We build inspection machines to order, one customer at a time, about 60 a year. Our customers check castings, moulds and machined housings that are too heavy to move to a small measuring room. They need a bridge coordinate measuring machine that stands beside production, takes a heavy part by crane, and measures it automatically with a scanner or a touch probe.

The customer chooses the sensor. It hangs on a motorised indexing head that we buy in. The head has a shank of 20 mm diameter, 28 mm long, and a body 62 mm square, and it gives 0.45 N m of tilting torque. Fixtures are held with M10 screws. The control cabinet is separate and gives 48 V for motors, 24 V for signals and 12 V for the head. Clean shop air at 6 bar is available.

The sensor must not drop onto the work when power or air fails. An operator must be able to stop the machine at the machine itself. Service staff work on site with hand tools and a small crane. This is a premium product: accuracy and long life come before price.

| Need | Target or limit |
|---|---|
| Measuring travel | 1525 × 1016 × 813 mm |
| Speed, each direction | 530 mm/s |
| Acceleration, each direction | 1.5 m/s² |
| Load on the table | 1500 kg |
| Sensor on the head | 0.56 kg |
| Part that passes under a sensor pointing down | 600 mm high |
| Length error to ISO 10360-2, at 18 to 22 °C | 4 µm + L/250 (L in mm) |
| Room temperature, working without damage | 5 to 40 °C |
| Size, without cabinet | 3.0 × 2.0 m, 3.2 m high |
| Mass, empty | 4200 kg |
| Air used | 100 l/min |

The designer's answer:

## Micron errors beside a 1500 kg part

The part is ten times heavier than anything that needs to move. The length error leaves a few microns for bending, guide errors and heat together. Each main choice is sized at the brief's limits.

| Choice | Taken | Rejected, and why |
|---|---|---|
| What moves | Bridge, about 150 kg | Moving table: 2050 long plus 1525 travel is 3575 mm, over the 3.0 m limit, and the part alone needs 1500 × 1.5 = 2250 N |
| Guides | Air pads on lapped faces | Ball rails: balls entering and leaving the load disturb the path, and they need oil |
| Drive | Roller pinched on a dry bar | Ball screw: needs oil beside dry guides, and any wobble pushes the bridge sideways |
| Beam | Hollow alumina | Same section in aluminium: bends five times as much |

The beam is 120 × 220 mm with 14 mm walls. Carriage and spindle weigh about 42 kg. As a simple beam over 1487 mm it bends 412 × 1487³ / (48 × 370 000 × 52.2e6) = 0.0015 mm.

## One guided leg, one floating leg

Guiding both legs would need two rails parallel to microns. Only the drive leg is guided, on a dovetail rail that is one block with the granite table. The slim leg stands on a single pad on the table top.

The saddle has two stations 480 mm apart. Each has a pad on top of the rail, one on its upright face and a sprung one under the 45° dovetail. The sprung pad pushes with 795 N, which loads each of the other two with 795 × 0.707 = 562 N. With the carriage at the slim leg, 1.5 m/s² twists the bridge with about 165 N m, or 340 N at each upright pad. Both stay loaded.

There are 26 pads: 7 for the bridge, 9 for the carriage and 10 for the spindle. Each rocks on an 8 mm ball backed by a fine-threaded stud, so it aligns itself and its film can be set. Eleven studs carry disc springs, which take up growth.

## Pulling a bridge with a 16 mm roller

All three axes use one kind of drive. A 100 W motor turns a hardened roller through a 15:60 belt. At 530 mm/s the motor runs at 2530 of its 3000 rpm. Rated force is 0.32 × 0.95 × 4 / 0.008 = 152 N.

| Axis | Mass moved (estimate) | Needed at 1.5 m/s² | Amplifier limit | Slips at (friction 0.15) |
|---|---|---|---|---|
| X, bridge | 150 kg | 225 N | 310 N | 350 N |
| Y, carriage | 42 kg | 63 N | 160 N | 175 N |
| Z, spindle | 13 kg | 20 N | 160 N | 175 N |

X exceeds its rated force only while accelerating or braking, for 0.35 s each time. Its pinch is 2330 N, shared by two 6201 bearings, one on each side of the roller.

The X bar is 4 × 16 mm stainless, drawn to 1020 N. Held rigidly at both ends, it would be slack after 1020 / (64 × 193 000 × 10.5e-6) = 8 K. One anchor therefore slides on pins and pulls through disc springs. At 40 °C the bar has grown 0.54 mm more than the granite. The spring stack is pressed by 8 × 0.17 = 1.36 mm, or about 750 N/mm, so that costs 400 N at most and leaves 600 N. The Y band has the same arrangement at 510 N. At 40 °C it has grown 0.34 mm more than the beam and keeps about 380 N.

## A spindle that must not drop

The spindle is a 64 mm square alumina tube. Its length follows from the travel: 819 mm of stroke with overrun, 381 mm from the lower pads' rim to the top of the upper ring, 10 mm of buffer and 1 mm to spare give 1211 mm. This also sets the machine's height.

An air cylinder inside it carries nearly all of the 13 kg: 402 mm² × 0.3 MPa = 121 N. Its rod hangs in a swivel bearing, so it cannot bend the spindle. A spring clamp grips the drive bar when air or current fails. It holds 550 × 2 × 0.35 = 385 N, three times the weight. The head's 20 mm shank fits the adapter's 20 mm bore.

## Granite on five isolators

The table weighs 1.13 m³ × 2900 = 3280 kg. Five isolators of 1350 N/mm stand directly above five levelling feet, so the welded stand sees little bending. On them the granite bounces at √(5 × 1 350 000 / 3430) / 2π = 7 Hz, so floor shake is cut only above 10 Hz; each site must be measured. The table load sinks the granite by 15 000 / (5 × 1350) = 2.2 mm on average; the skirts stop 12 mm below it. Forty M10 inserts take the fixtures.

## Materials and processes at 60 a year

Few pieces repay a mould, so most are cut, folded or milled.

| Pieces | Material | Process and what it asks |
|---|---|---|
| Table and rail; beam, spindle | Granite; alumina | Bought lapped, with bonded inserts |
| Stand | S235 | Sawn tube, welded |
| Skirts, plinths, guide covers | DC01, 1.5 mm | Laser, fold, powder coat; reliefs at the lips |
| Drive leg | 5052 shells, 6061 head | Folded, welded; top machined afterwards |
| Slim leg | 6061 tube | Sawn, foot welded in |
| Saddle, carriage plates, rings, drive housings | 6061 | Milled; bearing seats in one set-up |
| Air pads | 6061 | Turned, hard-anodised, then lapped |
| Studs | Stainless 303 | Turned |
| Rollers; levers, anchors | 100Cr6; C45 | Turned, hardened, ground; milled |
| Drive bars | Stainless 301 | Laser-cut from hard strip |
| Hood shells; window | ABS; acrylic | Formed over a tool, 1.3° draft; routed |
| Beam covers, belt guard | PA12 | Nylon powder printing |

Motors, belts, bearings, scales, 0.5 µm readheads, temperature sensors, stop buttons and their boxes, dampers, valves, head and scanner are bought.

## Cables, air and end stops

Cables and air roll in a chain inside the outer guide cover. Those for the carriage climb the drive leg and roll in a second chain behind the beam. A hanging loop in the tower feeds the spindle. Air for the slim leg's pad runs through the hollow beam.

The bridge carries ½ × 150 × 0.53² = 21 J. Dampers of 50 mm stroke take it with a mean of 420 N. Magnetic switches open before any stop is touched. A stop button sits on the carriage, where it is out of reach in some positions. Four more therefore stand 632 mm above the floor: on the table's front, on both its ends and on the outer guide cover. Along the table's open edges the nearest is never more than 0.9 m away. All are in series with those on the cabinet and joystick box.

One temperature sensor is screwed into the granite behind the rail; two more are glued inside the beam and inside the spindle. A fourth comes in the box: the operator fixes it to the part with its magnet or strap, and it plugs into the cabinet.

## Assembly and service

1. Level the stand and lower the granite.
2. Slide the saddle on over setting blocks, then lay in and set its pads.
3. Fit bar, end plates and dust strip; tension the bar last.
4. Fit both legs and the beam.
5. Lower the carriage over the beam and close it below.
6. Lower the spindle through the empty rings, then set its pads.
7. Wire, cover, screw on the table's stop buttons, fit the head and map the errors.

Covers and skirts unscrew from outside. Hand tools suffice; the heaviest bridge piece is the 56 kg beam, and the spindle needs a crane hook above 3.2 m. The spindle cap lifts out with the counterbalance; the drive bar's lower guide comes off before the spindle is lifted.

## Against the brief

| Target | Verdict |
|---|---|
| Travel | Met: 1525 × 1016 × 813 mm clear of the stops. With the scanner pointing down, about the last 105 mm of Z lies below the table top, so the controller stops it sooner |
| Speed | Met: 2530 of 3000 rpm |
| Acceleration | Met by calculation; X needs 225 of 310 N |
| Table load 1500 kg | Met near the middle. With the load 300 × 200 mm off centre, a corner sinks an estimated 9.5 of the 12 mm gap; to be tested |
| Sensor 0.56 kg | Met up to about 80 mm from the tilt axis to its centre of mass, missed beyond: 0.45 / (0.56 × 9.81) = 0.082 m. A longer sensor must be lighter. Question to the buyer: will any sensor of the full 0.56 kg reach further out? It would need a head with more torque |
| Part 600 mm high | Met: 707 mm under the scanner |
| Length error | To be tested, after mapping. Without heat correction it would be missed at 18 and 22 °C: over the X travel the granite changes by 1525 × 6.5e-6 × 2 = 0.020 mm, and 0.010 mm is allowed. From the temperature sensors on granite, beam, spindle and part the controller corrects each length. If they are wrong by 0.1 K, the granite leaves 1525 × 6.5e-6 × 0.1 = 0.001 mm and a steel part 1525 × 11.5e-6 × 0.1 = 0.002 mm. One granite sensor cannot see the table bow: 1 K between top and underside shifts a point 600 mm up by 600 × 1525 × 6.5e-6 / 335 = 0.018 mm. A second, near the underside, must be added |
| 5 to 40 °C | X bar and Y band stay taut by calculation; whole machine to be tested |
| Size | Met: 2664 × 1908 × 2866 mm |
| Mass | Met by estimate: 3700 kg |
| Air | Met: 26 × 0.9 plus about 50 while Z rises, about 73 l/min, at 5.5 of the 6 bar |
| No drop; stop at the machine | No drop: met by calculation, the clamp holds 385 N against 128 N; from 530 mm/s it stops the spindle within an estimated 20 mm, to be tested. Stop: met; the carriage's own button is out of reach in some positions, so a fixed one in the same series stands at table height on each of the four sides |
| Long life | Not shown. By calculation the track rollers last 5200 km on Y and Z, or 2700 h at full speed, and 7000 km on X. The buyer must give the yearly hours, and wear of the dry bars must be tested |
| Price | Not costed |

Weak spots that stay open:
- The bridge's first resonance is an estimated 11 to 13 Hz, so the servo is set with a notch filter and a jerk limit. The shake left at the scanner must be worked out before release.
- The front top pad may see 2040 N on a damper stop, and touches down at 2260 N. Both are estimates to be tested. The load must first be worked out at the damper's peak force, not its mean; if the pad touches down, the damper needs a longer stroke.
- In a crash at the drive leg's end, the lowered spindle can push in the inner guide cover by 2 mm; the cover must move nearer the rail. The controller also keeps the scanner off that cover, and off the hood's floor when it tilts fully at the top of Z.

The model that follows has the head of 0.45 N m, and none with more torque. The buyer has yet to answer the question about longer sensors, so that miss remains.

design.py (build123d, millimetres) builds the pieces and their assembly, and ends with product, the parts list, where each made piece names the folder of its shop programs. Its other words: bodies: what moves as one, the first standing still; joins: how the copies of a body hold; joints: a tree, each at 0 in the pose drawn; stops: copies that meet at the end of a range; couples: gears, screws, belts and cables; cables: drawn only; order: each copy with the way it comes from, and how far; show: about six seconds of the product at work; carries: the load of its use; yearly: how many are made in a year; spec: the ratings, loads, sizes and flows of such a product; drives: what moves each axis; tools: tool points with their payload. Part 1 of 5:

FILE: design.py
"""Moving-bridge coordinate measuring machine, 1525 x 1016 x 813, on air bearings with friction drives."""

import functools
import math
from collections import namedtuple
from contextlib import contextmanager

from build123d import *


X, Y, Z = Vector(1, 0, 0), Vector(0, 1, 0), Vector(0, 0, 1)
BOTH = (-1, 1)

# ---------------------------------------------------------------- axes
X_TRAVEL, Y_TRAVEL, Z_TRAVEL = 1525, 1016, 813
TRAVEL = {"X": (353 - X_TRAVEL, 353), "Y": (-492, Y_TRAVEL - 492), "Z": (388 - Z_TRAVEL, 388)}
OVERRUN = {"X": 10, "Y": 3, "Z": 3}  # from each end of the travel to the first touch of its stop; the limit switch opens half way
X_RANGE, Y_RANGE, Z_RANGE = [(low - OVERRUN[axis], high + OVERRUN[axis]) for axis, (low, high) in TRAVEL.items()]
# Each shock absorber has its whole stroke free, and stops its axis from 530 mm/s with no help from the motor:
# X 21 J with 420 N, under which the top pads keep their film; Y 6 J with 230 N
Absorber = namedtuple("Absorber", "d stroke body rod cap_d cap_l")
DAMPER, BUFFER = Absorber(20, 50, 165, 6, 18, 15), Absorber(14, 25, 100, 4, 12, 12)
ABSORBER_PITCH, ABSORBER_NOSE, ROD_SPARE, Z_BUFFER_D, Z_BUFFER = 1.5, 15, 3, 15, 10
DAMPER_REACH, BUFFER_REACH = [ABSORBER_NOSE + ROD_SPARE + unit.stroke + unit.cap_l for unit in (DAMPER, BUFFER)]

# ---------------------------------------------------------------- granite and stand
TABLE_L, TABLE_W, TABLE_T, TABLE_Z = 2050, 1640, 335, 677
UNDERSIDE = TABLE_Z - TABLE_T
RAIL_X = (-1502, 1082)
GUIDE_Y = 1565  # middle of the guide covers and the drive leg
RAIL_IN, RAIL_OUT = -103, TABLE_W - GUIDE_Y  # the rail's faces, from the middle of the guide
GROOVE_W, GROOVE_DEPTH = 67, 95
DOVETAIL_LAND, DOVETAIL, DOVETAIL_RELIEF = 12, 70, 107
INSERT_D, INSERT_L = 20, 30
INSERT_GRID = [(-840 + 240 * i, 275 + 250 * j) for i in range(8) for j in range(5)]
POST_AT, POST_D, POST_H, SPHERE_D, SPHERE_Z = (360, 775), 22, 160, 25, 178
SKIRT_X, SKIRT_Y, PLINTH_H, FLOOR_GAP = 996, (29, 1526), 65, 2
SKIRT_GAP = 12  # under the granite, which sinks on its isolators when it is loaded
PANEL_T, PANEL_R, PANEL_LIP, PANEL_WRAP = 1.5, 2, 18, 36
SKIRT_SCREW_X, SKIRT_SCREW_Z, PLINTH_SCREW_Z = 974, (165, 297), (22, 48)
CORNER_POST, CORNER_WALL, CORNER_Z = 60, 5, (8, 330)
STAND_H, SIDE_RAIL_W, SIDE_RAIL_WALL, CROSS_RAIL_W, CROSS_RAIL_WALL = 140, 50, 4, 120, 5
CROSS_RAIL_X, SEAT_PITCH, SEAT = 570, 450, (90, 140, 15)
ISOLATOR_D, ISOLATOR_H = 120, 75  # as it stands under the empty machine
STAND_Y = sum(SKIRT_Y) / 2
STAND_Z = UNDERSIDE - ISOLATOR_H - SEAT[2] - STAND_H / 2
CORNER_X = SKIRT_X - PANEL_T - CORNER_POST / 2
CORNER_Y = (SKIRT_Y[1] - SKIRT_Y[0]) / 2 - 2 * PANEL_T - CORNER_POST / 2
SEATS = [(CROSS_RAIL_X, -SEAT_PITCH), (CROSS_RAIL_X, SEAT_PITCH), (-CROSS_RAIL_X, 0), (-CROSS_RAIL_X, -SEAT_PITCH), (-CROSS_RAIL_X, SEAT_PITCH)]  # all five share the load
AIR_UNIT_AT = Vector(-300, SKIRT_Y[1], 230)
BUTTON_BOX, BUTTON_BOX_Y, BUTTON_BOX_Z = (70, 70, 50), 700, TABLE_Z - 45  # the stop buttons at the table
HEAT_SENSOR = (16, 8, 5)

# ---------------------------------------------------------------- guide covers, from the middle of the guide at table height
GUIDE = Vector(0, GUIDE_Y, TABLE_Z)
BOX_HALF, BOX_TOP, BOX_BOTTOM, BOX_DEPTH, BOX_R, BOX_END = 207, 156, -200, 94, 4, 40
COVER_HALF, COVER_TOP, COVER_SLOT, COVER_FLOOR, COVER_R = 203, 152, 128, -195, 4
END_PLATE_T, COVER_LIP_SLOT = 10, 2
STRIP_Y, STRIP_Z, STRIP_T = (-117, 109), 146.5, 1
STRIP_BAR, STRIP_CLAMP, STRIP_SLOT = (20, 16), (14, 3), 6
STOP_BLOCK = (30, 60, 50)
SOCKET_X, SOCKET_PITCH, SOCKET_Y, SOCKET_D = 60, 45, 110, 20
CHAIN_H, CHAIN_SIDE, CHAIN_END_L, CHAIN_END_BASE = 22, 4, 30, 7  # energy chains
CHAIN_SPARE = {"X": 30, "Y": 15}  # straight links left at the first touch of a stop, for the stroke of its shock absorber
X_CHAIN_W, X_CHAIN_R, X_CHAIN_Y, Y_CHAIN_W, Y_CHAIN_R = 64, 125, 164, 46, 55

# ---------------------------------------------------------------- air pads: the same stack on every axis
FILM, PAD_BEVEL, PAD_LEAD, PORT_Z, PORT_SPOT = 0.01, 4, 0.3, 6.5, 1
ORIFICE_D, JEWEL_D, JEWEL_L, JEWEL_FEED = 0.15, 2, 3, 1.8  # at 5.5 bar the film is about 0.01 and a pad takes 0.9 l/min
BALL_D, SEAT_DEPTH = 8, 4
BALL_LIFT = BALL_D / math.sqrt(2) - SEAT_DEPTH  # ball centre above the mouth of a 90 degree seat
STUD_D, STUD_PITCH, STUD_L, STUD_HEX, STUD_HEX_L = 12, 1, 31, 8, 3.5
CUP_D, CUP_H, CUP_PIN, CUP_PIN_L, CUP_SPRING_H = 10, 5.4, 5, 6, 0.6
SPRING_STUD_L = STUD_L - CUP_H - CUP_SPRING_H
GAP, WALL = 24, 20  # from a guide face to the wall that holds the stud; that wall
X_TOP_PAD, X_PAD, Y_PAD, Z_PAD, Z_PAIR_PAD = 90, 80, 60, 40, 30  # they carry 720, 580, 350, 160 and 90 N on that film, and touch down at 2260, 1610, 970, 430 and 240 N
PAD_T = {X_TOP_PAD: 22, X_PAD: 16, Y_PAD: 16, Z_PAD: 16, Z_PAIR_PAD: 16}  # the top pads bear the bridge and the preload, and must stay flat under them
PAD_GROOVE_DEPTH = {X_TOP_PAD: 0.12, X_PAD: 0.06, Y_PAD: 0.06, Z_PAD: 0.06, Z_PAIR_PAD: 0.06}  # scribed 90 degree grooves: they hold 2 to 7% of the film's volume, too little for air hammer
PAD_RING = 0.6  # the ring groove, as a share of the pad's diameter
PAD_SPRING_T, LIGHT_SPRING_T = 0.5, 0.4
PAD_SPRINGS = {X_PAD: ("Pad spring", 3), Y_PAD: ("Pad spring", 1), Z_PAD: ("Pad spring", 1), Z_PAIR_PAD: ("Light pad spring", 1)}  # nested; 795, 265, 265 and 110 N

# ---------------------------------------------------------------- friction drive: z along the roller from the bar's middle, x along the bar
ROLLER_D, THROAT, JOURNAL_D, NECK_D, PULLEY_SEAT_D, SHAFT_END, SHAFT_FLAT = 16, 22, 12, 11.8, 10, 112, 0.5
BAR_T, BAR_W, BAND_W = 4, 16, 40
BEARING_D, BEARING_W, BEARING_RING, BEARING_CORNER = 32, 10, 18.4, 0.3  # 6201, one on each side of the roller: under X's pinch 1270 N each, against a static rating of 3100
TAIL_D, TAIL_W, TAIL_RING = 26, 8, 15.1  # 6000 at the pulley; it stands out of the housing as its pilot
PRESS = 0.02  # by which seats of bearings and dowels are under size
HOUSING_X, HOUSING_Y, HOUSING_END, HOUSING_H, PILOT_H = 32, (-27, 20), -34, 81, 3
THROAT_Y, HOUSING_WINDOW, CHEEK_X, KNOCK_OUT_D = -6, 21, 17, 4.5
DRIVE_PLATE_T, PILOT_SEAT, PULLEY_SPACER_D = 10, TAIL_D + 0.05, 14
Pinch = namedtuple("Pinch", "d width pin race cheek lever nested")  # sizes of the track roller, thickness of its lever, discs in a nest
LIGHT_PINCH, HEAVY_PINCH = Pinch(16, 11, 5, 9, 12.5, 14, 1), Pinch(30, 14, 10, 17, 23, 24, 2)  # Y and Z: NATV 5 under 1160 N, 5200 km; X: NATV 10 under 2330 N, 7000 km
PINCH = 0.02  # the rollers are drawn so far into the bar for their load; they really sink a fifth of it
BAR_Y = PINCH - ROLLER_D / 2 - BAR_T  # the bar's face on the side of the idler
LEVER_FACE, LEVER_PLAY, LEVER_PULL, LEVER_TEE, PINCH_Z = -13, 0.1, 26, 12, 27.5
PIVOT_AT, PIVOT_D, PIVOT_L, IDLER_PIN_L, IDLER_CHEEK_T = Vector(-25, -20, 0), 6, 60, 40, 0.5
PINCH_NESTS, PINCH_DISC_T, PINCH_DISC_H, WASHER_T = 4, 0.7, 0.91, 1.6  # under each of two screws, drawn up by 0.36 to 285 N a disc
BELT_PITCH, BELT_TEETH, BELT_W, BIG_TEETH, SMALL_TEETH = 3, 90, 9, 60, 15  # HTD 3M
BELT_CENTRES, MOTOR_SLIDE = 75.7, (-5, 1.5)  # the motor slides in to pass the belt over the flanges, and out to tension it
PULLEY_Z, PULLEY_HUB_L, PULLEY_FLANGE_T, PULLEY_FACE = HOUSING_H + DRIVE_PLATE_T + 1, 7.5, 1.2, 10.3
MOTOR_FLANGE, MOTOR_D, MOTOR_L, MOTOR_PILOT, MOTOR_HOLES, MOTOR_SHAFT_D = 54, 52, 112, 22, 21, 6
MOTOR_ANGLE = {"X": 18, "Y": 90, "Z": 19}
ANCHOR_L, ANCHOR_W, ANCHOR_T, ANCHOR_HOLES, BAR_END = 50, 20, 19, (28, 42), 10
SLIDER_L, SLIDER_W, SLIDER_T, SLIDER_HOLES, SLIDER_HEEL = 58, 40, 12, (36, 50), (25, 9)  # the sliding anchor; its heel, long and high
SLIDER_GAP, SLIDER_THREAD_L = 5, 19  # its gap to the end plate and its thread leave room for setting and for thermal growth
GUIDE_PIN_L, GUIDE_PIN_SEAT, GUIDE_PIN_Y, GUIDE_PIN_WAY, GUIDE_PIN_LEAD = 24, 10, 13, 6.2, 0.5
TENSION_NESTS, TENSION_DISC_H, SPRING_SEAT_D = 8, 0.83, 18  # the same discs as at the pinch, 1 high when free, drawn up to 510 N a disc
TENSION_NESTED, TENSION_SCREW_L = {"X": 2, "Y": 1}, {"X": 45, "Y": 35}  # discs in a nest; screws whose plain shanks guide them
READER, READER_GAP, READER_WAY = (44, 27, 16), 1, (25, 10)  # the way passes the lead's plug, 22.3 x 5.7
LIMIT_X, LIMIT_GAP, LIMIT_L, LIMIT_REACH = {"X": 80, "Y": 55, "Z": 45}, 3, 50, 4  # the switches stand so far out that no overrun brings a readhead to a magnet
TAPE_W, TAPE_T = 6, 0.2
MANIFOLD, MANIFOLD_PORTS = (80, 30, 16), [-25 + 10 * k for k in range(6)]
BOARD, BOARD_R, BOARD_HOLES, BOARD_LIFT = (110, 70, 1.6), 3, (50, 30), 8
TRUNK_JACK, STOP_JACK, BRAKE_JACK = (0, 24), (36, -26), (36, 20)
SCALE_JACKS, ENCODER_JACKS, LIMIT_JACKS = [(-36, -4), (12, -4)], [(-12, -4), (36, -4)], [(-36 + 18 * k, -26) for k in range(4)]

# ---------------------------------------------------------------- saddle and drive leg, from the middle of the leg at table height
SADDLE = Vector(200, GUIDE_Y, TABLE_Z)
LEG_HALF, LEG_T, LEG_R, LEG_FOOT, LEG_HEAD, LEG_BASE = 125, 5, 7, 300, 100, 158
DAYLIGHT = 1006
LEG_IN = LEG_HALF - LEG_T
LEG_SLOPE = math.atan((LEG_FOOT - LEG_HEAD) / (DAYLIGHT - LEG_BASE))
LEG_TOP_T, LEG_FLOOR_X, TONGUE, TONGUE_FOOT = 25, (-340, 412), 224, 195
CROSS_WALL_X, CROSS_WALL_TOP, CROSS_WALL_ROWS, BAR_WAY_D = 208, 140, (85, 128), 26
HATCH, HATCH_Z, HATCH_LAP = (220, 260), 400, 16
LEG_TIE_D, LEG_TIE_Z, LEG_TIE_X = 5.5, 137, range(-56, 57, 14)
BELT_WAY = ((-50, 115), (50, 135))  # behind the inner cover
SADDLE_HALF, STATION, ARM_W, ARM_OUT, X_TOP_PAD_Y, X_SIDE_PAD_Z, X_TRACK_Y = 280, 240, 50, 88, -14, -45, -80
INNER_ARM_W, HEEL_Y, HEEL_Z = 70, -65, 4
X_DRIVE_AT, X_MANIFOLD_AT, X_BOARD_AT = Vector(0, 48, 87), Vector(-115, -20, GAP + WALL), Vector(160, -25, GAP + WALL)
X_BAR_Y, X_BAR_Z = X_DRIVE_AT.Y, X_DRIVE_AT.Z + BAR_Y
ARM_T = 3
X_ARM_Z = COVER_FLOOR + PANEL_T + 2 * X_CHAIN_R - ARM_T
SLOPE_OUT, SLOPE_UP = Vector(0, 1, -1).normalized(), Vector(0, 1, 1).normalized()
SLOPE_MID = Vector(0, RAIL_OUT - DOVETAIL / 2, -DOVETAIL_LAND - DOVETAIL / 2)

# ---------------------------------------------------------------- beam and slim leg, from the beam's front face at mid height, y as on the table
BEAM_D, BEAM_H, BEAM_WALL, BEAM_Y, BEAM_PLATE_T = 120, 220, 14, (8, 1688), 6
BEAM = Vector(300, 0, TABLE_Z + DAYLIGHT + BEAM_H / 2)
BOLT_PITCH, BOLT_ROW, CLAMP_BAR = 50, 70, (76, 30, 10)
SLIM, SLIM_WALL, SLIM_R, SLIM_GAP, SLIM_HEAD_H = (90, 140), 4, 8, 3, 70
SLIM_ACCESS_D, SLIM_ACCESS_Z = 50, 70  # for setting the pad
SLIM_AT = Vector(BEAM.X - SLIM[0] / 2, BEAM_Y[0] + SLIM[1] / 2, TABLE_Z)
CAP_X, CAP_Y, CAP_Z, CAP_R, PRINT_WALL = (-130, 36), (-40, 118), (-113, 114), 9, 3
CLAMP_COVER_X, CLAMP_COVER_Y, CLAMP_COVER_HALF, EAR_HALF = 33, 1575, 35, 30
TENSION_EAR = 31
TROUGH_X, TROUGH_Z, TROUGH_LIP, BRACKET_T, BRACKET_HALF, BRACKET_LEG = (-254, -199), 95, 40, 4, 80, 40

# ---------------------------------------------------------------- carriage, from the spindle's axis at the beam's mid height
CARRIAGE = Vector(388, 780, BEAM.Z)
FACE = BEAM.X - CARRIAGE.X
BACK = FACE - BEAM_D
MIDDLE = FACE - BEAM_D / 2
REAR_IN, FRONT_IN, DECK = BACK - GAP, FACE + GAP, BEAM_H / 2 + GAP  # inner faces of the plates
PLATE_HALF, DECK_HALF, TIE_HALF, STEM_HALF, STEM_Z = 100, 120, 45, 32, -48
Y_PAD_Y, Y_PAD_Z = 70, 71
SPINDLE, SPINDLE_WALL, SPINDLE_L = 64, 10, 1211
RING_IN, RING_H = SPINDLE / 2 + GAP, 42
RING_OUT, RING_Z, Z_PAIR_Y = RING_IN + WALL, DECK + WALL + RING_H / 2, 16
LOW_PAD_RIM = -185
SPINDLE_UP = LOW_PAD_RIM - 1  # where the spindle's end stands at the top stop: it still covers the lower pads
Y_DRIVE_AT = Vector(FACE + ANCHOR_T - BAR_Y, -80, 0)
Z_DRIVE_AT = Vector(-30, 62, 53)
Z_PLATE_X = Z_DRIVE_AT.X + HOUSING_H
Z_BAR_X, Z_BAR_Y = Z_DRIVE_AT.X, Z_DRIVE_AT.Y + BAR_Y
BAR_WAY_X, BAR_WAY_Y, BAR_PLAY, BAR_EAR_WALL = (-50, -10), 60, 0.05, 3
BAR_FOOT_Z, BAR_FOOT_W, BAR_FOOT_T, BAR_EAR_Z, BAR_EAR_T = 50, 9, 5, 78, 8  # foot and ear of the Z bar's guide, from the spindle's end
Z_TRACK_X, Z_READER_Z, Z_POST_T = -28, -68, 8
CLAMP_H, CLAMP_Y, CLAMP_X, CLAMP_PLAY, THRUSTER_D, PLUNGER_D, LINING = 38, (40, 68), (-42, 10), 0.2, 46, 11, (16, 1.5, 20)
Y_MANIFOLD_AT, Z_MANIFOLD_AT = Vector(-156, 0, DECK + WALL), Vector(Z_PLATE_X, 0, -70)
Y_BOARD_AT, REGULATOR_AT = Vector(Z_PLATE_X + DRIVE_PLATE_T, -58, 35), Vector(Z_PLATE_X + DRIVE_PLATE_T, -80, -80)
VALVE_AT, VALVE, VALVE_COIL = Vector(Z_PLATE_X, 75, 108), (30, 24, 15), (23, 18)
Y_ARM_X, Y_ARM_HALF, Y_ARM_Z = -338, 55, PANEL_T - TROUGH_Z + 2 * Y_CHAIN_R - ARM_T
SPINDLE_END = Vector(CARRIAGE.X, CARRIAGE.Y, CARRIAGE.Z + SPINDLE_UP - Z_RANGE[1])
SPINDLE_CAP_T, PLUG_L, PLUG_PLAY, FLANGE_T, END_SCREW_AT = 10, 36, 0.1, 8, 26
FLANGE = SPINDLE - 0.5  # narrower than the spindle, so that it passes between the pads
SPINDLE_PLUG_D, SPINDLE_PLUGS = 9, [*[(Vector(-11, -SPINDLE / 2, z), -Y) for z in (10, 140)], (Vector(SPINDLE / 2, 11, 26), X)]
TOWER_T, TOWER_WEB, TOWER_CAP_T, TOWER_CAP_HALF = 3, 89, 12, 13
TOWER_CAP_Z = SPINDLE_UP + SPINDLE_L + SPINDLE_CAP_T + Z_BUFFER
BARREL_D, BARREL_BORE, BARREL_L, PISTON_ROD_D = 27, 24, 885, 8
NOSE_D, NOSE_NUT, NOSE_NUT_H, NOSE_WELL = 16, 22, 6, (31, 7)  # the cylinder's nose, its nut, and the counterbore that takes nut and box spanner
SWIVEL_BEARING_D, SWIVEL_OUTER_W, SWIVEL_INNER_W = 16, 5, 8  # GE 8

# ---------------------------------------------------------------- hood, on the carriage's datum
HOOD_T, HOOD_BOTTOM, HOOD_WAIST, HOOD_EDGE = 3, -201, 252, 6
HOOD_TOP_POST_L = 10
HOOD_TOP = TOWER_CAP_Z + TOWER_CAP_T + HOOD_TOP_POST_L + HOOD_T
SEAM_TOP_Z = HOOD_TOP - 10
HOOD_ROWS = [(-300, 149, 132), (-30, 149, 132), (100, 141, 132), (HOOD_WAIST, 118, 129), (HOOD_TOP, 103, 93)]  # height, front crease, half width at the seam
HOOD_CROWN, HOOD_CORNER, HOOD_DRAFT, SEAM_X, SEAM_TOP_X = 17, 10, 1.3, -85, -25
HOOD_REAR, HOOD_REAR_HALF, HOOD_REAR_R, SHOULDER_Z, SHOULDER_R = -280, 110, 25, 257, 55
TOWER_BACK, TOWER_BACK_R, TOWER_BACK_DRAFT = (-190, -50), 14, 7  # at the waist and at the top
STOP_AT, SLOT_PLAY = Vector(-133, -90, -157), 5
HOOD_STEP_Z, HOOD_STEP, SEAM_KNEE, SEAM_SLANT = -108, 40, -95, 15  # below the beam the hood is narrow enough to stay clear of the legs
WINDOW_T, WINDOW_TIP, WINDOW_SHOULDER, WINDOW_EDGE, WINDOW_LAP, GLUE = 2, 57, 265, 9, 22, 0.1
BELLY_T, HOOD_BLOCK, HOOD_BLOCK_X = 2, (30, 16, 20), 100

# ---------------------------------------------------------------- head and scanner, from the spindle's end
HEAD_W, HEAD_Z, PIVOT_Z, HEAD_BALL, KNUCKLE_W, MOUNT_D, MOUNT_Z = 62, -52, -78, 62, 27, 25, -119
SHANK_D, SHANK_L, SHANK_FLAT, HEAD_SET_L = 20, 28, 0.8, 20
SCANNER, SCANNER_TOP, SCANNER_CROWN = (62, 100, 80), -140, 9

# ---------------------------------------------------------------- screws: those of the drives and all set screws go in with thread locker
PITCH = {3: 0.5, 4: 0.7, 5: 0.8, 6: 1, 8: 1.25, 10: 1.5, 16: 2, 20: 2.5}
CLEARANCE = {3: 3.4, 4: 4.5, 5: 5.5, 6: 6.6, 8: 9, 10: 11}
COUNTERBORE = {3: 6.5, 4: 8, 5: 10, 6: 11, 8: 15, 10: 18}
CAP_HEAD = {3: (5.5, 2.5), 4: (7, 3), 5: (8.5, 4), 6: (10, 5), 8: (13, 6), 10: (16, 8)}  # head, key
STANDARD = {"Cap": "ISO4762", "Button": "ISO7380", "Flat": "ISO10642"}
DRILL_POINT = math.tan(math.radians(20))  # 140 degrees
DOWEL_D, DOWEL_L, DIAMOND_D, DOWEL_SLOT = 6, 20, 5.98, 1


class Screws:
    """A pattern of screws. faces: where each enters the piece that it threads into; out: the way the heads point; grip: from there to the head's seat."""

    def __init__(self, kind, d, length, grip, out, faces):
        self.kind, self.d, self.length, self.grip, self.out = kind, d, length, grip, Vector(out)
        self.faces = [Vector(p) for p in faces]
        self.seats = [p + self.out * grip for p in self.faces]
        self.depth = math.ceil(length - grip + 1.25 * PITCH[d])
        self.piece = f"{kind} screw M{d}x{length}"

    def seen(self, place):
        """The same pattern in the coordinates of a piece that stands at place."""
        back = place.inverse()
        return Screws(self.kind, self.d, self.length, self.grip, turned(back, self.out), [(back * Pos(p)).position for p in self.faces])

    def threads(self):
        return [thread(False, self.d, p, p - self.out * self.depth) for p in self.faces]


def turned(place, way):
    return (place * Pos(way)).position - place.position


def frame(at, z, x=None):
    return Location(Plane(origin=at, z_dir=z, x_dir=x))


def thread(male, d, start, end, pitch=None):
    return {"male": male, "d": d, "pitch": pitch or PITCH[d], "from": listed(start), "to": listed(end)}


def listed(point):
    return [round(v, 3) + 0 for v in Vector(point)]


def grid(xs, ys, zs):
    return [Vector(x, y, z) for x in xs for y in ys for z in zs]


def both(v):
    return (-v, v)


# base, on the table's datum
SKIRT_SCREWS = [Screws("Button", 5, 10, 2 * PANEL_T, s * Y, grid(both(SKIRT_SCREW_X), [STAND_Y + s * (CORNER_Y + CORNER_POST / 2)], SKIRT_SCREW_Z + PLINTH_SCREW_Z)) for s in BOTH]
AIR_UNIT_SCREWS = Screws("Button", 5, 10, PANEL_T, -Y, [AIR_UNIT_AT + X * x for x in both(50)])
# boxes of the stop buttons: on the granite by their ears, on the outer cover by threads in their backs
BUTTON_BOX_SCREWS = Screws("Cap", 4, 16, 5, Z, grid(both(43), [0], [0]))
BUTTON_COVER_SCREWS = Screws("Button", 4, 8, PANEL_T, -Z, grid(both(24), [0], [0]))
BUTTON_BOX_PLACES = [frame((0, 0, BUTTON_BOX_Z), -Y, X), *[frame((s * TABLE_L / 2, BUTTON_BOX_Y, BUTTON_BOX_Z), s * X, s * Y) for s in BOTH]]
BUTTON_COVER_PLACE = frame((-210, COVER_HALF, BUTTON_BOX_Z - TABLE_Z), Y, -X)
# glued temperature sensors: on the beam's floor, inside the spindle
HEAT_PLACES = {"Y": frame((-30, sum(BEAM_Y) / 2, BEAM_WALL - BEAM_H / 2), Z, Y), "Z": frame((SPINDLE_WALL - SPINDLE / 2, 0, 120), X, -Z)}
# guide
END_PLATE_SCREWS = [Screws("Cap", 8, 25, END_PLATE_T, s * X, [(x, -70, -35), (x, 10, -35), (x, -30, -150)]) for s, x in zip(BOTH, RAIL_X)]
END_MID = [x + s * END_PLATE_T / 2 for s, x in zip(BOTH, RAIL_X)]
COVER_TOP_SCREWS = [Screws("Button", 4, 10, PANEL_T, Z, grid(END_MID, [s * 165], [COVER_TOP - PANEL_T])) for s in BOTH]
COVER_SIDE_SCREWS = [Screws("Button", 4, 10, PANEL_T, s * Y, grid(END_MID, [s * (COVER_HALF - PANEL_T)], zs)) for s, zs in zip(BOTH, ((30, 115), (-130, 115)))]
COVER_LIP_SCREWS = Screws("Button", 5, 10, PANEL_T, Y, grid([-1260 + 700 * k for k in range(4)], [RAIL_OUT], [COVER_FLOOR - 15]))
STRIP_X = [x - s * STRIP_BAR[0] / 2 for s, x in zip(BOTH, RAIL_X)]
STRIP_SCREWS = Screws("Button", 4, 12, STRIP_T + STRIP_CLAMP[1], Z, grid(STRIP_X, (-90, 0, 90), [STRIP_Z]))
STRIP_PULLS = [Screws("Cap", 5, 25, END_PLATE_T, s * X, grid([x], both(60), [STRIP_Z - STRIP_BAR[1] / 2])) for s, x in zip(BOTH, RAIL_X)]
BOX_SCREWS = Screws("Button", 4, 10, PANEL_T, -Z, grid(END_MID, (-180, -130, 130, 180), [BOX_BOTTOM + PANEL_T]))
STOP_X = [SADDLE.X + end + s * (SADDLE_HALF + DAMPER_REACH + STOP_BLOCK[0] / 2) for s, end in zip(BOTH, X_RANGE)]
STOP_SCREWS = Screws("Cap", 8, 55, 39, Z, grid(STOP_X, [X_TOP_PAD_Y + y for y in both(20)], [0]))
X_ANCHOR_SCREW = Screws("Cap", 6, 25, END_PLATE_T, X, [(RAIL_X[1], X_BAR_Y, X_BAR_Z - ANCHOR_T / 2)])
X_ANCHOR_PLACES = [frame((x, X_BAR_Y, X_BAR_Z), Z, -s * X) for s, x in zip(BOTH, RAIL_X)]
SOCKETS = [Vector(SOCKET_X + SOCKET_PITCH * k, SOCKET_Y, COVER_FLOOR) for k in range(8)]
HEAT_SEAT = Screws("Cap", 6, 12, 0, Y, [(SOCKETS[7].X, RAIL_OUT, -140)])  # for the granite's temperature sensor
# anchor: its foot at x = 0, the bar on z = 0
BAR_SCREWS = Screws("Button", 6, 16, BAR_T, Z, [(x, 0, 0) for x in ANCHOR_HOLES])
ANCHOR_PULL = Screws("Flat", 6, 20, BEAM_PLATE_T, -X, [(0, 0, -ANCHOR_T / 2)])
# sliding anchor: its foot at x = 0, the bar on z = 0; screw and pins lie in the bar's middle plane
SLIDER_PLACE, SLIDER_PLATE_T = Pos(SLIDER_GAP, 0, 0), {"X": END_PLATE_T, "Y": BEAM_PLATE_T}
SLIDER_SCREWS = Screws("Button", 6, 16, BAR_T, Z, [(x, 0, 0) for x in SLIDER_HOLES])
GUIDE_PINS = grid([0], both(GUIDE_PIN_Y), [BAR_T / 2])
TENSION_NEST_H = {axis: TENSION_DISC_H + (nested - 1) * PINCH_DISC_T for axis, nested in TENSION_NESTED.items()}
TENSION_SCREWS = {axis: Screws("Cap", 6, TENSION_SCREW_L[axis], SLIDER_GAP + SLIDER_PLATE_T[axis] + 2 * WASHER_T + TENSION_NESTS * h, -X, [(0, 0, BAR_T / 2)]) for axis, h in TENSION_NEST_H.items()}
# drive
HOUSING_SCREWS = Screws("Cap", 5, 16, 4.5, Z, grid(both(22), both(11), [HOUSING_H]))
NEST_H = {pinch: PINCH_DISC_H + (pinch.nested - 1) * PINCH_DISC_T for pinch in (LIGHT_PINCH, HEAVY_PINCH)}
PINCH_SCREWS = {pinch: Screws("Cap", 6, 50, HOUSING_Y[1] - LEVER_FACE + WASHER_T + PINCH_NESTS * h, Y, grid([LEVER_PULL], [LEVER_FACE], both(PINCH_Z))) for pinch, h in NEST_H.items()}
MOTOR_SCREWS = Screws("Cap", 4, 16, DRIVE_PLATE_T, Z, grid(both(MOTOR_HOLES), both(MOTOR_HOLES), [0]))
GUARD_SCREWS = Screws("Button", 4, 10, 3, Z, [(45, -22, HOUSING_H + DRIVE_PLATE_T), (30, 43, HOUSING_H + DRIVE_PLATE_T)])
MANIFOLD_SCREWS = Screws("Cap", 4, 20, MANIFOLD[2] - 4.5, Z, [(s * 34, s * 9.5, 0) for s in BOTH])
BOARD_POSTS = Screws("Cap", 3, 6, 0, Z, grid(both(BOARD_HOLES[0]), both(BOARD_HOLES[1]), [0]))
# saddle and drive leg
INNER_ARM_Y = RAIL_IN - GAP - WALL / 2
INNER_ARM_SCREWS = Screws("Cap", 8, 25, 11, Z, grid(both(14), [INNER_ARM_Y], [GAP]))
HEEL_SCREWS = Screws("Cap", 8, 25, 11, Z, grid(both(14), [HEEL_Y - 15], [GAP]))
OUTER_ARM_Y = (ARM_OUT + LEG_IN) / 2
OUTER_ARM_SCREWS = Screws("Cap", 8, 25, 11, Z, grid(both(14), [OUTER_ARM_Y], [GAP]))
TONGUE_SCREWS = [Screws("Cap", 8, 20, LEG_T, s * Y, grid(range(-170, 171, 85), [s * LEG_IN], [GAP + WALL / 2])) for s in BOTH]
WALL_SCREWS = Screws("Cap", 8, 25, 11, -Z, grid([0], (-95, -10, 70), [GAP + WALL]))
WALL_END_SCREWS = [Screws("Cap", 8, 20, LEG_T, s * Y, grid([0], [s * LEG_IN], CROSS_WALL_ROWS)) for s in BOTH]
WALL_DOWELS = [Vector(0, s * LEG_IN, sum(CROSS_WALL_ROWS) / 2) for s in BOTH]
X_PLATE_SCREWS = Screws("Cap", 5, 25, 14, -Z, grid((-30, 35, 92), [X_DRIVE_AT.Y - HOUSING_H - DRIVE_PLATE_T / 2], [GAP + WALL]))
X_ARM_SCREWS = Screws("Button", 5, 8, ARM_T, Y, grid((-130, -105), [LEG_HALF], [X_ARM_Z + 25]))
LEG_HEAD_SCREWS = Screws("Button", 6, 16, LEG_T, -Y, grid((-15, 70), [-LEG_IN], [DAYLIGHT - 15]))
HATCH_SCREWS = Screws("Button", 4, 8, 2, Y, grid(both(HATCH[0] / 2 + 7), [LEG_HALF], [HATCH_Z + z for z in both(HATCH[1] / 2 - 30)]))
# beam
LEG_SEAT, SLIM_SEAT = Vector(-BEAM_D / 2, GUIDE_Y, -BEAM_H / 2), Vector(-SLIM[0] / 2, 70, -BEAM_H / 2)
DRIVE_LEG_BOLTS = Screws("Cap", 10, 45, BEAM_WALL + CLAMP_BAR[2], Z, [LEG_SEAT + p for p in grid(both(BOLT_PITCH / 2), both(BOLT_ROW), [0])])
SLIM_LEG_BOLTS = Screws("Cap", 10, 45, BEAM_WALL + CLAMP_BAR[2], Z, [SLIM_SEAT + Y * y for y in both(BOLT_PITCH / 2)])
BEAM_DOWELS = [LEG_SEAT + Y * y for y in both(100)]
AIR_WAY_D = 14
BEAM_AIR = [LEG_SEAT, Vector(-45, 123, -BEAM_H / 2)]
BEAM_PLATE_SCREWS = [Screws("Flat", 5, 16, BEAM_PLATE_T, s * Y, grid((-BEAM_WALL / 2, BEAM_WALL / 2 - BEAM_D), [y], both(80))) for s, y in zip(BOTH, BEAM_Y)]
CAP_SCREWS = Screws("Button", 5, 16, -BEAM_D - CAP_X[0], -X, grid([-BEAM_D], [70], both(60)))
CLAMP_COVER_SCREWS = Screws("Button", 4, 8, PRINT_WALL, Y, grid([ANCHOR_T / 2 + 4], [BEAM_Y[1] + BEAM_PLATE_T], both(22)))
BRACKET_Y = [CARRIAGE.Y + end + s * (PLATE_HALF + BUFFER_REACH) for s, end in zip(BOTH, Y_RANGE)]
BRACKET_SCREWS = Screws("Cap", 6, 12, BRACKET_T, -X, grid([-BEAM_D], [y + s * 27 for s, y in zip(BOTH, BRACKET_Y)], both(55)))
TROUGH_SCREWS = Screws("Button", 4, 8, PANEL_T, -X, grid([TROUGH_X[0] + PANEL_T], [y + s * 27 for s, y in zip(BOTH, BRACKET_Y)], both(55)))
SLIM_SCREWS = [Screws("Button", 6, 16, SLIM_WALL, s * Y, grid(both(29), [s * (SLIM[1] / 2 - SLIM_WALL)], [DAYLIGHT - 58])) for s in BOTH]
# carriage
REAR_MID, FRONT_MID, Z_PLATE_MID = REAR_IN - WALL / 2, FRONT_IN + WALL / 2, Z_PLATE_X + DRIVE_PLATE_T / 2
TOP_SCREWS = Screws("Cap", 8, 25, 11, Z, grid([REAR_MID], (-85, -20, 20, 85), [DECK]) + grid([FRONT_MID], both(22), [DECK]))
BOTTOM_SCREWS = Screws("Cap", 8, 25, 11, -Z, grid([REAR_MID], both(28), [-DECK]) + grid([FRONT_MID], (-88, -20, 20, 88), [-DECK]))
Z_PLATE_SCREWS = [Screws("Cap", 5, 25, 14, s * Z, grid([Z_PLATE_MID], (-90, 0, 90), [s * DECK])) for s in BOTH]
RING_SCREWS = [Screws("Cap", 6, 45, RING_H - 7, s * Z, grid(both(RING_OUT - 10), both(RING_OUT - 10), [s * (DECK + WALL)])) for s in BOTH]
RING_DOWELS = [Vector(20, s * (RING_OUT - 10), 0) for s in BOTH]
PLATE_DOWELS = [Vector(REAR_MID, 0, DECK), Vector(REAR_MID, 68, DECK), Vector(FRONT_MID, -10, DECK), Vector(FRONT_MID, 10, DECK)]
Y_PLATE_SCREWS = Screws("Cap", 5, 20, DRIVE_PLATE_T, X, grid([Z_PLATE_X], [Y_DRIVE_AT.Y + y for y in both(31)], [Y_DRIVE_AT.Z + HOUSING_H + DRIVE_PLATE_T / 2]))
Y_HANGER_L = DECK - Y_DRIVE_AT.Z - HOUSING_H - DRIVE_PLATE_T
Y_HANGER_SCREW = Screws("Cap", 5, 60, Y_HANGER_L + 9, Z, [Y_DRIVE_AT + (-21, -31, HOUSING_H + DRIVE_PLATE_T)])
CLAMP_SCREWS = Screws("Cap", 5, 25, 14, Z, grid((-11, 3), [62], [DECK]))
Z_POST_SCREWS = Screws("Cap", 4, 20, 14, -Z, grid((-30, -16), [-RING_IN - Z_POST_T / 2], [-DECK]))
REGULATOR_SCREWS = Screws("Cap", 4, 16, DRIVE_PLATE_T, -X, [REGULATOR_AT + Z * z for z in both(12)])
VALVE_SCREWS = Screws("Cap", 3, 25, VALVE[2], -X, [VALVE_AT + Y * 6 + Z * z for z in both(8)])
Y_ARM_SCREWS = Screws("Button", 5, 12, ARM_T, -X, grid([REAR_IN - WALL], both(15), [Y_ARM_Z + 24]))
TOWER_SCREWS = [Screws("Button", 6, 12, TOWER_T, s * Y, grid(both(45), [s * RING_OUT], [RING_Z])) for s in BOTH]
TOWER_CAP_SCREWS = [Screws("Button", 5, 12, TOWER_T, s * Y, grid(both(8), [s * RING_OUT], [TOWER_CAP_Z + TOWER_CAP_T / 2])) for s in BOTH]
Z_BUFFER_Y = RING_OUT - 10
HOOD_TOP_POSTS = Screws("Cap", 4, 6, 0, Z, grid([0], both(40), [TOWER_CAP_Z + TOWER_CAP_T]))
HOOD_REAR_POSTS = Screws("Cap", 4, 6, 0, -X, grid([REAR_IN - WALL], both(55), [100]) + grid([REAR_IN - WALL], both(45), [-108]))
HOOD_BACK_POST = Screws("Cap", 4, 6, 0, -X, [(-TOWER_CAP_HALF, 20, TOWER_CAP_Z + TOWER_CAP_T / 2)])
HOOD_BACK_POST_L = 40
BELLY_Z = -RING_Z - RING_H / 2
BELLY_SCREWS = Screws("Button", 4, 10, BELLY_T, -Z, grid(both(45), both(RING_OUT - 10), [BELLY_Z]))
HOOD_BLOCK_Y = HOOD_ROWS[0][2] - (HOOD_BLOCK_X - SEAM_X) * math.tan(math.radians(HOOD_DRAFT)) - HOOD_T - GLUE - HOOD_BLOCK[1] / 2
HOOD_BLOCK_SCREWS = Screws("Button", 4, 10, BELLY_T, -Z, grid([HOOD_BLOCK_X], both(HOOD_BLOCK_Y), [BELLY_Z]))
# spindle, from its end
PLUG = SPINDLE - 2 * SPINDLE_WALL - 2 * PLUG_PLAY
BAR_EAR_X = [Z_BAR_X + x for x in both(BAR_W / 2 + BAR_EAR_WALL + 1)]
ADAPTER_SCREWS = Screws("Cap", 4, 16, FLANGE_T - 4.5, -Z, grid(both(END_SCREW_AT), both(END_SCREW_AT), [0]))
SPINDLE_CAP_SCREWS = Screws("Cap", 4, 16, SPINDLE_CAP_T - 4.5, Z, grid(both(END_SCREW_AT), both(END_SCREW_AT), [SPINDLE_L]))
HEAD_SET_WAYS, HEAD_SET_AT = (-X, Y), Vector(0, 0, -FLANGE_T / 2)  # two set screws hold the head by its shank
BAR_GUIDE_SCREWS = Screws("Button", 4, 12, BAR_FOOT_T, Y, [(-END_SCREW_AT, SPINDLE / 2, BAR_FOOT_Z + z) for z in (5, 17)])
Z_BAR_SCREWS = Screws("Button", 4, 12, BAR_T, Y, [(Z_BAR_X, Z_BAR_Y, SPINDLE_L + z) for z in (-7, 4)])
CAP_WAYS = [Vector(15.5, y, SPINDLE_L) for y in both(15.5)]
# energy chains: the end on the trough's floor, at the middle of the stroke, and the end on the arm; x runs along the chain
X_CHAIN_ARM = Vector(-125, X_CHAIN_Y, X_ARM_Z + ARM_T)
X_CHAIN_ENDS = [Pos(SADDLE.X + X_CHAIN_ARM.X + sum(X_RANGE) / 2, X_CHAIN_Y, COVER_FLOOR + PANEL_T), Pos(X_CHAIN_ARM)]
Y_CHAIN_ARM = Vector(FACE + sum(TROUGH_X) / 2, CHAIN_END_L / 2 - Y_ARM_HALF, Y_ARM_Z + ARM_T)
Y_CHAIN_ENDS = [frame((sum(TROUGH_X) / 2, CARRIAGE.Y + Y_CHAIN_ARM.Y + sum(Y_RANGE) / 2, PANEL_T - TROUGH_Z), Z, Y), frame(Y_CHAIN_ARM, Z, Y)]


def chain_screws(width, sheet):
    return Screws("Button", 4, 8, sheet, -Z, grid([0], both(width / 2 - 12), [0]))


X_CHAIN_SCREWS = [chain_screws(X_CHAIN_W, sheet).seen(end.inverse()) for sheet, end in zip((PANEL_T, ARM_T), X_CHAIN_ENDS)]
Y_CHAIN_SCREWS = [chain_screws(Y_CHAIN_W, sheet).seen(end.inverse()) for sheet, end in zip((PANEL_T, ARM_T), Y_CHAIN_ENDS)]


# ---------------------------------------------------------------- features that many pieces share
def block(xs, ys, zs, mode=Mode.ADD):
    (x0, x1), (y0, y1), (z0, z1) = sorted(xs), sorted(ys), sorted(zs)
    with Locations((x0, y0, z0)):
        Box(x1 - x0, y1 - y0, z1 - z0, align=(Align.MIN,) * 3, mode=mode)


def round_bar(starts, way, d, length, mode=Mode.ADD, end_d=None):
    """A cylinder, or a cone to end_d, from each start along way."""
    with Locations(*[frame(p, way) for p in starts]):
        if end_d is None:
            Cylinder(d / 2, length, align=(Align.CENTER, Align.CENTER, Align.MIN), mode=mode)
        else:
            Cone(d / 2, end_d / 2, length, align=(Align.CENTER, Align.CENTER, Align.MIN), mode=mode)


def hole(starts, way, d, depth, end_d=None):
    round_bar(starts, way, d, depth, Mode.SUBTRACT, end_d)


def drilled(starts, way, d, depth):
    """A blind hole that ends in the drill's point."""
    hole(starts, way, d, depth)
    hole([Vector(p) + way * depth for p in starts], way, d, d / 2 * DRILL_POINT, 0)


def tapped_blind(starts, way, d, depth, pitch=None):
    pitch = pitch or PITCH[d]
    drilled(starts, way, round(d - pitch, 1), depth + math.ceil(2.5 * pitch))
    hole(starts, way, d, depth)


def tapped(screws, through=None):
    """The threads of a pattern: blind, or through a wall of that thickness."""
    if through:
        hole(screws.faces, -screws.out, screws.d, through)
    else:
        tapped_blind(screws.faces, -screws.out, screws.d, screws.depth)


def inserts(screws):
    """The threads of a pattern in a bought piece."""
    hole(screws.faces, -screws.out, screws.d, screws.depth + 1)


def passed(screws, sunk=0):
    """The clearance holes of a pattern, counterbored sunk deep or countersunk."""
    hole(screws.faces, screws.out, CLEARANCE[screws.d], screws.grip)
    if sunk:
        hole(screws.seats, screws.out, COUNTERBORE[screws.d], sunk)
    if screws.kind == "Flat":
        hole(screws.seats, -screws.out, 2.24 * screws.d, 0.62 * screws.d, screws.d)


def outline(points, radius=0, plane=Plane.XY):
    """A polygon on a plane; a third number at a corner, or else radius, rounds it."""
    with BuildSketch() as shape:
        Polygon(*[p[:2] for p in points], align=None)
        for p in points:
            if r := (p[2] if len(p) > 2 else radius):
                fillet(shape.vertices().sort_by_distance((p[0], p[1], 0))[0], r)
    face = shape.face()
    return plane * (face if face.normal_at().Z > 0 else -face)


def panel(us, vs, radius=0, plane=Plane.XY):
    return outline([(us[0], vs[0]), (us[1], vs[0]), (us[1], vs[1]), (us[0], vs[1])], radius, plane)


def window(us, vs, radius, plane, depth):
    extrude(panel(us, vs, radius, plane), depth, mode=Mode.SUBTRACT)


def level(z):
    """Sketches in x and y that rise along z."""
    return Plane.XY.offset(z)


def across(x):
    """Sketches in y and z that rise along x."""
    return Plane.YZ.offset(x)


def along(y):
    """Sketches in x and z that rise along -y."""
    return Plane.XZ.offset(-y)


def flange(plane, start, end, t, r, *legs):
    """Folds a sheet that lies t thick on plane at its edge from start to end, with the sheet on the left. legs: (degrees up, straight length)."""
    a, b = plane.from_local_coords(start), plane.from_local_coords(end)
    out = (b - a).normalized().cross(plane.z_dir)
    at, heading, under, over = Vector(0, 0), 0, [], []
    for angle, length in legs:
        up = Y.rotate(Axis.Z, heading)
        centre = at + up * (r + t if angle > 0 else -r)
        for side, p in ((under, at), (over, at + up * t)):
            arc = [centre + (p - centre).rotate(Axis.Z, angle * k / 2) for k in range(3)]
            tip = arc[2] + X.rotate(Axis.Z, heading + angle) * length
            side += [Edge.make_three_point_arc(*arc), Edge.make_line(arc[2], tip)]
        at, heading = under[-1] @ 1, heading + angle
    section = Face(Wire([*under, Edge.make_line(at, over[-1] @ 1), *over, Edge.make_line((0, 0), (0, t))]))
    extrude(Plane(a, out, out.cross(plane.z_dir)) * section, (b - a).length, dir=b - a)


def revolved(points):
    """Turns an outline of (radius, z) about z."""
    revolve(outline(points, plane=Plane.XZ), Axis.Z)


def hexagon(z, across_flats, height, mode=Mode.ADD):
    with BuildSketch() as shape:
        RegularPolygon(across_flats / 2, 6, major_radius=False)
    extrude(level(z) * shape.face(), height, mode=mode)


# ---------------------------------------------------------------- places of the small assemblies, each on its link's datum
DRIVE_PLACES = {"X": frame(X_DRIVE_AT, -Y, X), "Y": frame(Y_DRIVE_AT, Z, -Y), "Z": frame(Z_DRIVE_AT, X, -Z)}
MOTOR_PLACES = {axis: Pos(X.rotate(Axis.Z, angle) * BELT_CENTRES + Z * HOUSING_H) for axis, angle in MOTOR_ANGLE.items()}
READER_PLACES = {"X": frame((0, X_TRACK_Y, 0), Z, X), "Y": frame((BACK, 0, 0), -X, Y), "Z": frame((Z_TRACK_X, -SPINDLE / 2, Z_READER_Z), -Y, Z)}
READER_WALL = {"X": WALL, "Y": WALL, "Z": Z_POST_T}
MANIFOLD_PLACES = {"X": frame(X_MANIFOLD_AT, Z, Y), "Y": frame(Y_MANIFOLD_AT, Z, Y), "Z": frame(Z_MANIFOLD_AT, -X, Y)}
BOARD_PLACES = {"X": frame(X_BOARD_AT, Z, Y), "Y": frame(Y_BOARD_AT, X, Y)}
VALVE_PLACE = frame(VALVE_AT, -X, Y)
READER_TOP = READER_GAP + READER[2]

# pads: size, the middle of the face, the way its back points, the way its port points, the way an elbow there points, sprung
X_PADS = [pad for s in BOTH for pad in (
    (X_TOP_PAD, Vector(s * STATION, X_TOP_PAD_Y, 0), Z, -s * X, None, False),
    (X_PAD, Vector(s * STATION, RAIL_IN, X_SIDE_PAD_Z), -Y, -s * X, None, False),
    (X_PAD, SLOPE_MID + X * s * STATION, SLOPE_OUT, -s * X, None, True))]
SLIM_PAD = (X_PAD, Vector(0, 0, 0), Z, Y, Z, False)

Y_PADS = [
    *[(Y_PAD, Vector(MIDDLE, s * Y_PAD_Y, BEAM_H / 2), Z, s * X, None, False) for s in BOTH],
    *[(Y_PAD, Vector(x, s * Y_PAD_Y, -Y_PAD_Z), out, -s * Y, Z, out.X < 0) for x, out in ((FACE, X), (BACK, -X)) for s in BOTH],
    *[(Y_PAD, Vector(x, 0, Y_PAD_Z), out, Z, None, out.X > 0) for x, out in ((FACE, X), (BACK, -X))],  # the overhang leans on solid studs: behind above, in front below
    (Y_PAD, Vector(MIDDLE, 0, -BEAM_H / 2), -Z, X, None, True)]
Z_PADS = {
    -1: [*[(Z_PAIR_PAD, Vector(a * SPINDLE / 2, s * Z_PAIR_Y, LOW_PAD_RIM + Z_PAIR_PAD / 2), a * X, s * Y, Z, a > 0) for a in BOTH for s in BOTH],
         *[(Z_PAD, Vector(0, s * SPINDLE / 2, LOW_PAD_RIM + Z_PAD / 2), s * Y, X, Z, s > 0) for s in BOTH]],
    1: [*[(Z_PAD, Vector(a * SPINDLE / 2, 0, RING_Z), a * X, -Y, -Z, a > 0) for a in BOTH],
        *[(Z_PAD, Vector(0, s * SPINDLE / 2, RING_Z), s * Y, X, -Z, s > 0) for s in BOTH]]}


def stud_holes(pads):
    for _, face, out, *_ in pads:
        hole([face + out * GAP], out, STUD_D, WALL)


def stud_threads(pads):
    return [thread(False, STUD_D, face + out * GAP, face + out * (GAP + WALL), STUD_PITCH) for _, face, out, *_ in pads]


def facing(pads, way):
    return [pad for pad in pads if pad[2] == way]


def placed(screws, place):
    return screws.seen(place.inverse())


def reader_screws(axis):
    grip = GAP + READER_WALL[axis] - READER_TOP
    return Screws("Cap", 3, 5 * math.ceil((grip + 4) / 5), grip, Z, [(x, 0, READER_TOP) for x in both(16)])


def reader_way(z):
    with BuildSketch() as way:
        SlotOverall(*READER_WAY)
    return level(z) * way.face()


def reader_holes(axis):
    """For the readhead's screws and plug, and the two limit switches."""
    place, out = READER_PLACES[axis], turned(READER_PLACES[axis], Z)
    passed(placed(reader_screws(axis), place))
    hole([(place * Pos(x, 0, GAP)).position for x in both(LIMIT_X[axis])], out, 8, READER_WALL[axis])
    extrude(place * reader_way(GAP), READER_WALL[axis], mode=Mode.SUBTRACT)


def drive_holes(axis):
    """Pilot, screws and belt-tension slots of a drive, in the drive's coordinates."""
    hole([(0, 0, HOUSING_H)], Z, PILOT_SEAT, DRIVE_PLATE_T)
    passed(HOUSING_SCREWS, DRIVE_PLATE_T - HOUSING_SCREWS.grip)
    for at, width in [(Vector(), MOTOR_PILOT + 0.2), *[(p, CLEARANCE[4]) for p in MOTOR_SCREWS.faces]]:
        with BuildSketch() as slot, Locations((sum(MOTOR_SLIDE) / 2, 0)):
            SlotCenterToCenter(MOTOR_SLIDE[1] - MOTOR_SLIDE[0], width)
        extrude(MOTOR_PLACES[axis] * Pos(at) * Rot(0, 0, MOTOR_ANGLE[axis]) * slot.face(), DRIVE_PLATE_T, mode=Mode.SUBTRACT)


# ---------------------------------------------------------------- stand and skirts
def box_section(plane, w, h, wall, r, length):
    extrude(panel(both(w / 2), both(h / 2), r, plane), length)
    window(both(w / 2 - wall), both(h / 2 - wall), r - wall, plane, length)


SIDE_RAIL_L, CROSS_RAIL_L = 2 * CORNER_X - CORNER_POST, 2 * CORNER_Y - SIDE_RAIL_W


def make_side_rail():
    with BuildPart() as rail:
        box_section(across(-SIDE_RAIL_L / 2), SIDE_RAIL_W, STAND_H, SIDE_RAIL_WALL, 2 * SIDE_RAIL_WALL, SIDE_RAIL_L)
        hole([(0, 0, -STAND_H / 2)], Z, 8, SIDE_RAIL_WALL)  # vent
    return rail.part


def make_cross_rail():
    with BuildPart() as rail:
        box_section(along(CROSS_RAIL_L / 2), CROSS_RAIL_W, STAND_H, CROSS_RAIL_WALL, 2 * CROSS_RAIL_WALL, CROSS_RAIL_L)
        hole(grid([0], (-SEAT_PITCH, 0, SEAT_PITCH), [-STAND_H / 2]), Z, 24, CROSS_RAIL_WALL)  # for the feet's studs
    return rail.part


def make_corner_post():
    """Tapped on both sides, so that it fits every corner."""
    with BuildPart() as post:
        box_section(level(CORNER_Z[0]), CORNER_POST, CORNER_POST, CORNER_WALL, 2 * CORNER_WALL, CORNER_Z[1] - CORNER_Z[0])
        hole(grid([SKIRT_SCREW_X - CORNER_X], [-CORNER_POST / 2], SKIRT_SCREW_Z + PLINTH_SCREW_Z), Y, 5, CORNER_POST)
    return post.part


def seat_plate(d):
    with BuildPart() as plate:
        extrude(panel(both(SEAT[0] / 2), both(SEAT[1] / 2), 8), SEAT[2])
        hole([(0, 0, 0)], Z, d, SEAT[2])
    return plate.part


def make_isolator_seat():
    return seat_plate(16)


def make_foot_plate():
    return seat_plate(20)


def side_panel(zs, screw_zs, lips):
    """Outside on y = 0, lips towards +y."""
    plane, bend, reach = along(PANEL_T), PANEL_T + PANEL_R, CORNER_X - CORNER_POST / 2 - 2
    extrude(panel(both(SKIRT_X), zs, 0, plane), PANEL_T)
    for s, z in zip(BOTH, zs):
        if s in lips:  # a lip between the corner posts, with a relief at each end
            window(both(reach + 2), sorted((z, z - s * bend)), 0, plane, PANEL_T)
            for x in both(reach + 1):
                window((x - 1, x + 1), sorted((z, z - s * (bend + 2))), 0, plane, PANEL_T)
            flange(plane, (s * reach, z - s * bend), (-s * reach, z - s * bend), PANEL_T, PANEL_R, (-90, PANEL_LIP))
    hole(grid(both(SKIRT_SCREW_X), [0], screw_zs), Y, 6, PANEL_T)


def end_panel(zs, screw_zs, lips):
    """Outside on x = 0; its ends wrap round the corner posts."""
    plane, bend, half = across(-PANEL_T), PANEL_T + PANEL_R, CORNER_Y + CORNER_POST / 2 + PANEL_T
    reach = CORNER_Y - CORNER_POST / 2 - 2
    extrude(panel(both(half - bend), zs, 0, plane), PANEL_T)
    for s, z in zip(BOTH, zs):
        flange(plane, (s * (half - bend), zs[s < 0]), (s * (half - bend), zs[s > 0]), PANEL_T, PANEL_R, (-90, PANEL_WRAP - bend))
        if s in lips:
            window(both(reach + 2), sorted((z, z - s * bend)), 0, plane, PANEL_T)
            for y in both(reach + 1):
                window((y - 1, y + 1), sorted((z, z - s * (bend + 2))), 0, plane, PANEL_T)
            flange(plane, (s * reach, z - s * bend), (-s * reach, z - s * bend), PANEL_T, PANEL_R, (-90, PANEL_LIP))
    hole(grid([SKIRT_SCREW_X - SKIRT_X], [-half], screw_zs), Y, 6, 2 * half)


SKIRT, PLINTH = ((PLINTH_H, UNDERSIDE - SKIRT_GAP), SKIRT_SCREW_Z, BOTH), ((FLOOR_GAP, PLINTH_H), PLINTH_SCREW_Z, (-1,))
FAR_SIDE = Pos(0, SKIRT_Y[1], 0) * Rot(0, 0, 180)


def make_side_skirt():
    with BuildPart() as skirt:
        side_panel(*SKIRT)
    return skirt.part


def make_service_skirt():
    with BuildPart() as skirt:
        side_panel(*SKIRT)
        passed(AIR_UNIT_SCREWS.seen(FAR_SIDE))
    return skirt.part


def make_end_skirt():
    with BuildPart() as skirt:
        end_panel(*SKIRT)
    return skirt.part


def make_side_plinth():
    with BuildPart() as plinth:
        side_panel(*PLINTH)
    return plinth.part


def make_end_plinth():
    with BuildPart() as plinth:
        end_panel(*PLINTH)
    return plinth.part


# ---------------------------------------------------------------- table
GRANITE_SCREWS = [placed(s, Pos(GUIDE)) for s in (*END_PLATE_SCREWS, COVER_LIP_SCREWS, STOP_SCREWS, HEAT_SEAT)] + [placed(BUTTON_BOX_SCREWS, place) for place in BUTTON_BOX_PLACES]
INSERT_SINK, INSERT_GROOVES, INSERT_THREAD_L = 0.5, (10, 20), 18


def make_granite():
    """Table and dovetail rail are one lapped block, with its service inserts bonded by the supplier."""
    with BuildPart() as granite:
        block(both(TABLE_L / 2), (0, TABLE_W), (UNDERSIDE, TABLE_Z))
        block(RAIL_X, (GUIDE_Y + RAIL_IN, TABLE_W), (UNDERSIDE, TABLE_Z))
        chamfer([e for e in granite.edges() if e.center().Y < 1], 3)
        section = Plane(GUIDE + X * RAIL_X[0], Y, X)
        window((RAIL_IN - GROOVE_W, RAIL_IN), (-GROOVE_DEPTH, 0), 0, section, RAIL_X[1] - RAIL_X[0])
        root = RAIL_OUT - DOVETAIL
        undercut = [(RAIL_OUT, -DOVETAIL_LAND), (root, -DOVETAIL_LAND - DOVETAIL), (root, -DOVETAIL_RELIEF), (RAIL_OUT, -DOVETAIL_RELIEF)]
        extrude(outline(undercut, 0, section), RAIL_X[1] - RAIL_X[0], mode=Mode.SUBTRACT)
        hole([(x, y, TABLE_Z) for x, y in INSERT_GRID], -Z, INSERT_D + 2 * GLUE, INSERT_L + INSERT_SINK)
        for screws in GRANITE_SCREWS:
            inserts(screws)
    return granite.part


def make_table_insert():
    """M10; two grooves key it into the epoxy."""
    with BuildPart() as insert:
        r = INSERT_D / 2
        grooves = [p for z in INSERT_GROOVES for p in ((r, -z + 1.5), (r - 1, -z + 1.5), (r - 1, -z - 1.5), (r, -z - 1.5))]
        revolved([(0, 0), (r - 0.5, 0), (r, -0.5), *grooves, (r, -INSERT_L), (0, -INSERT_L)])
        tapped_blind([(0, 0, 0)], -Z, 10, INSERT_THREAD_L)
    return insert.part


POST_THREAD_L, POST_TIP_D, POST_TIP_L = 15, 10, 14
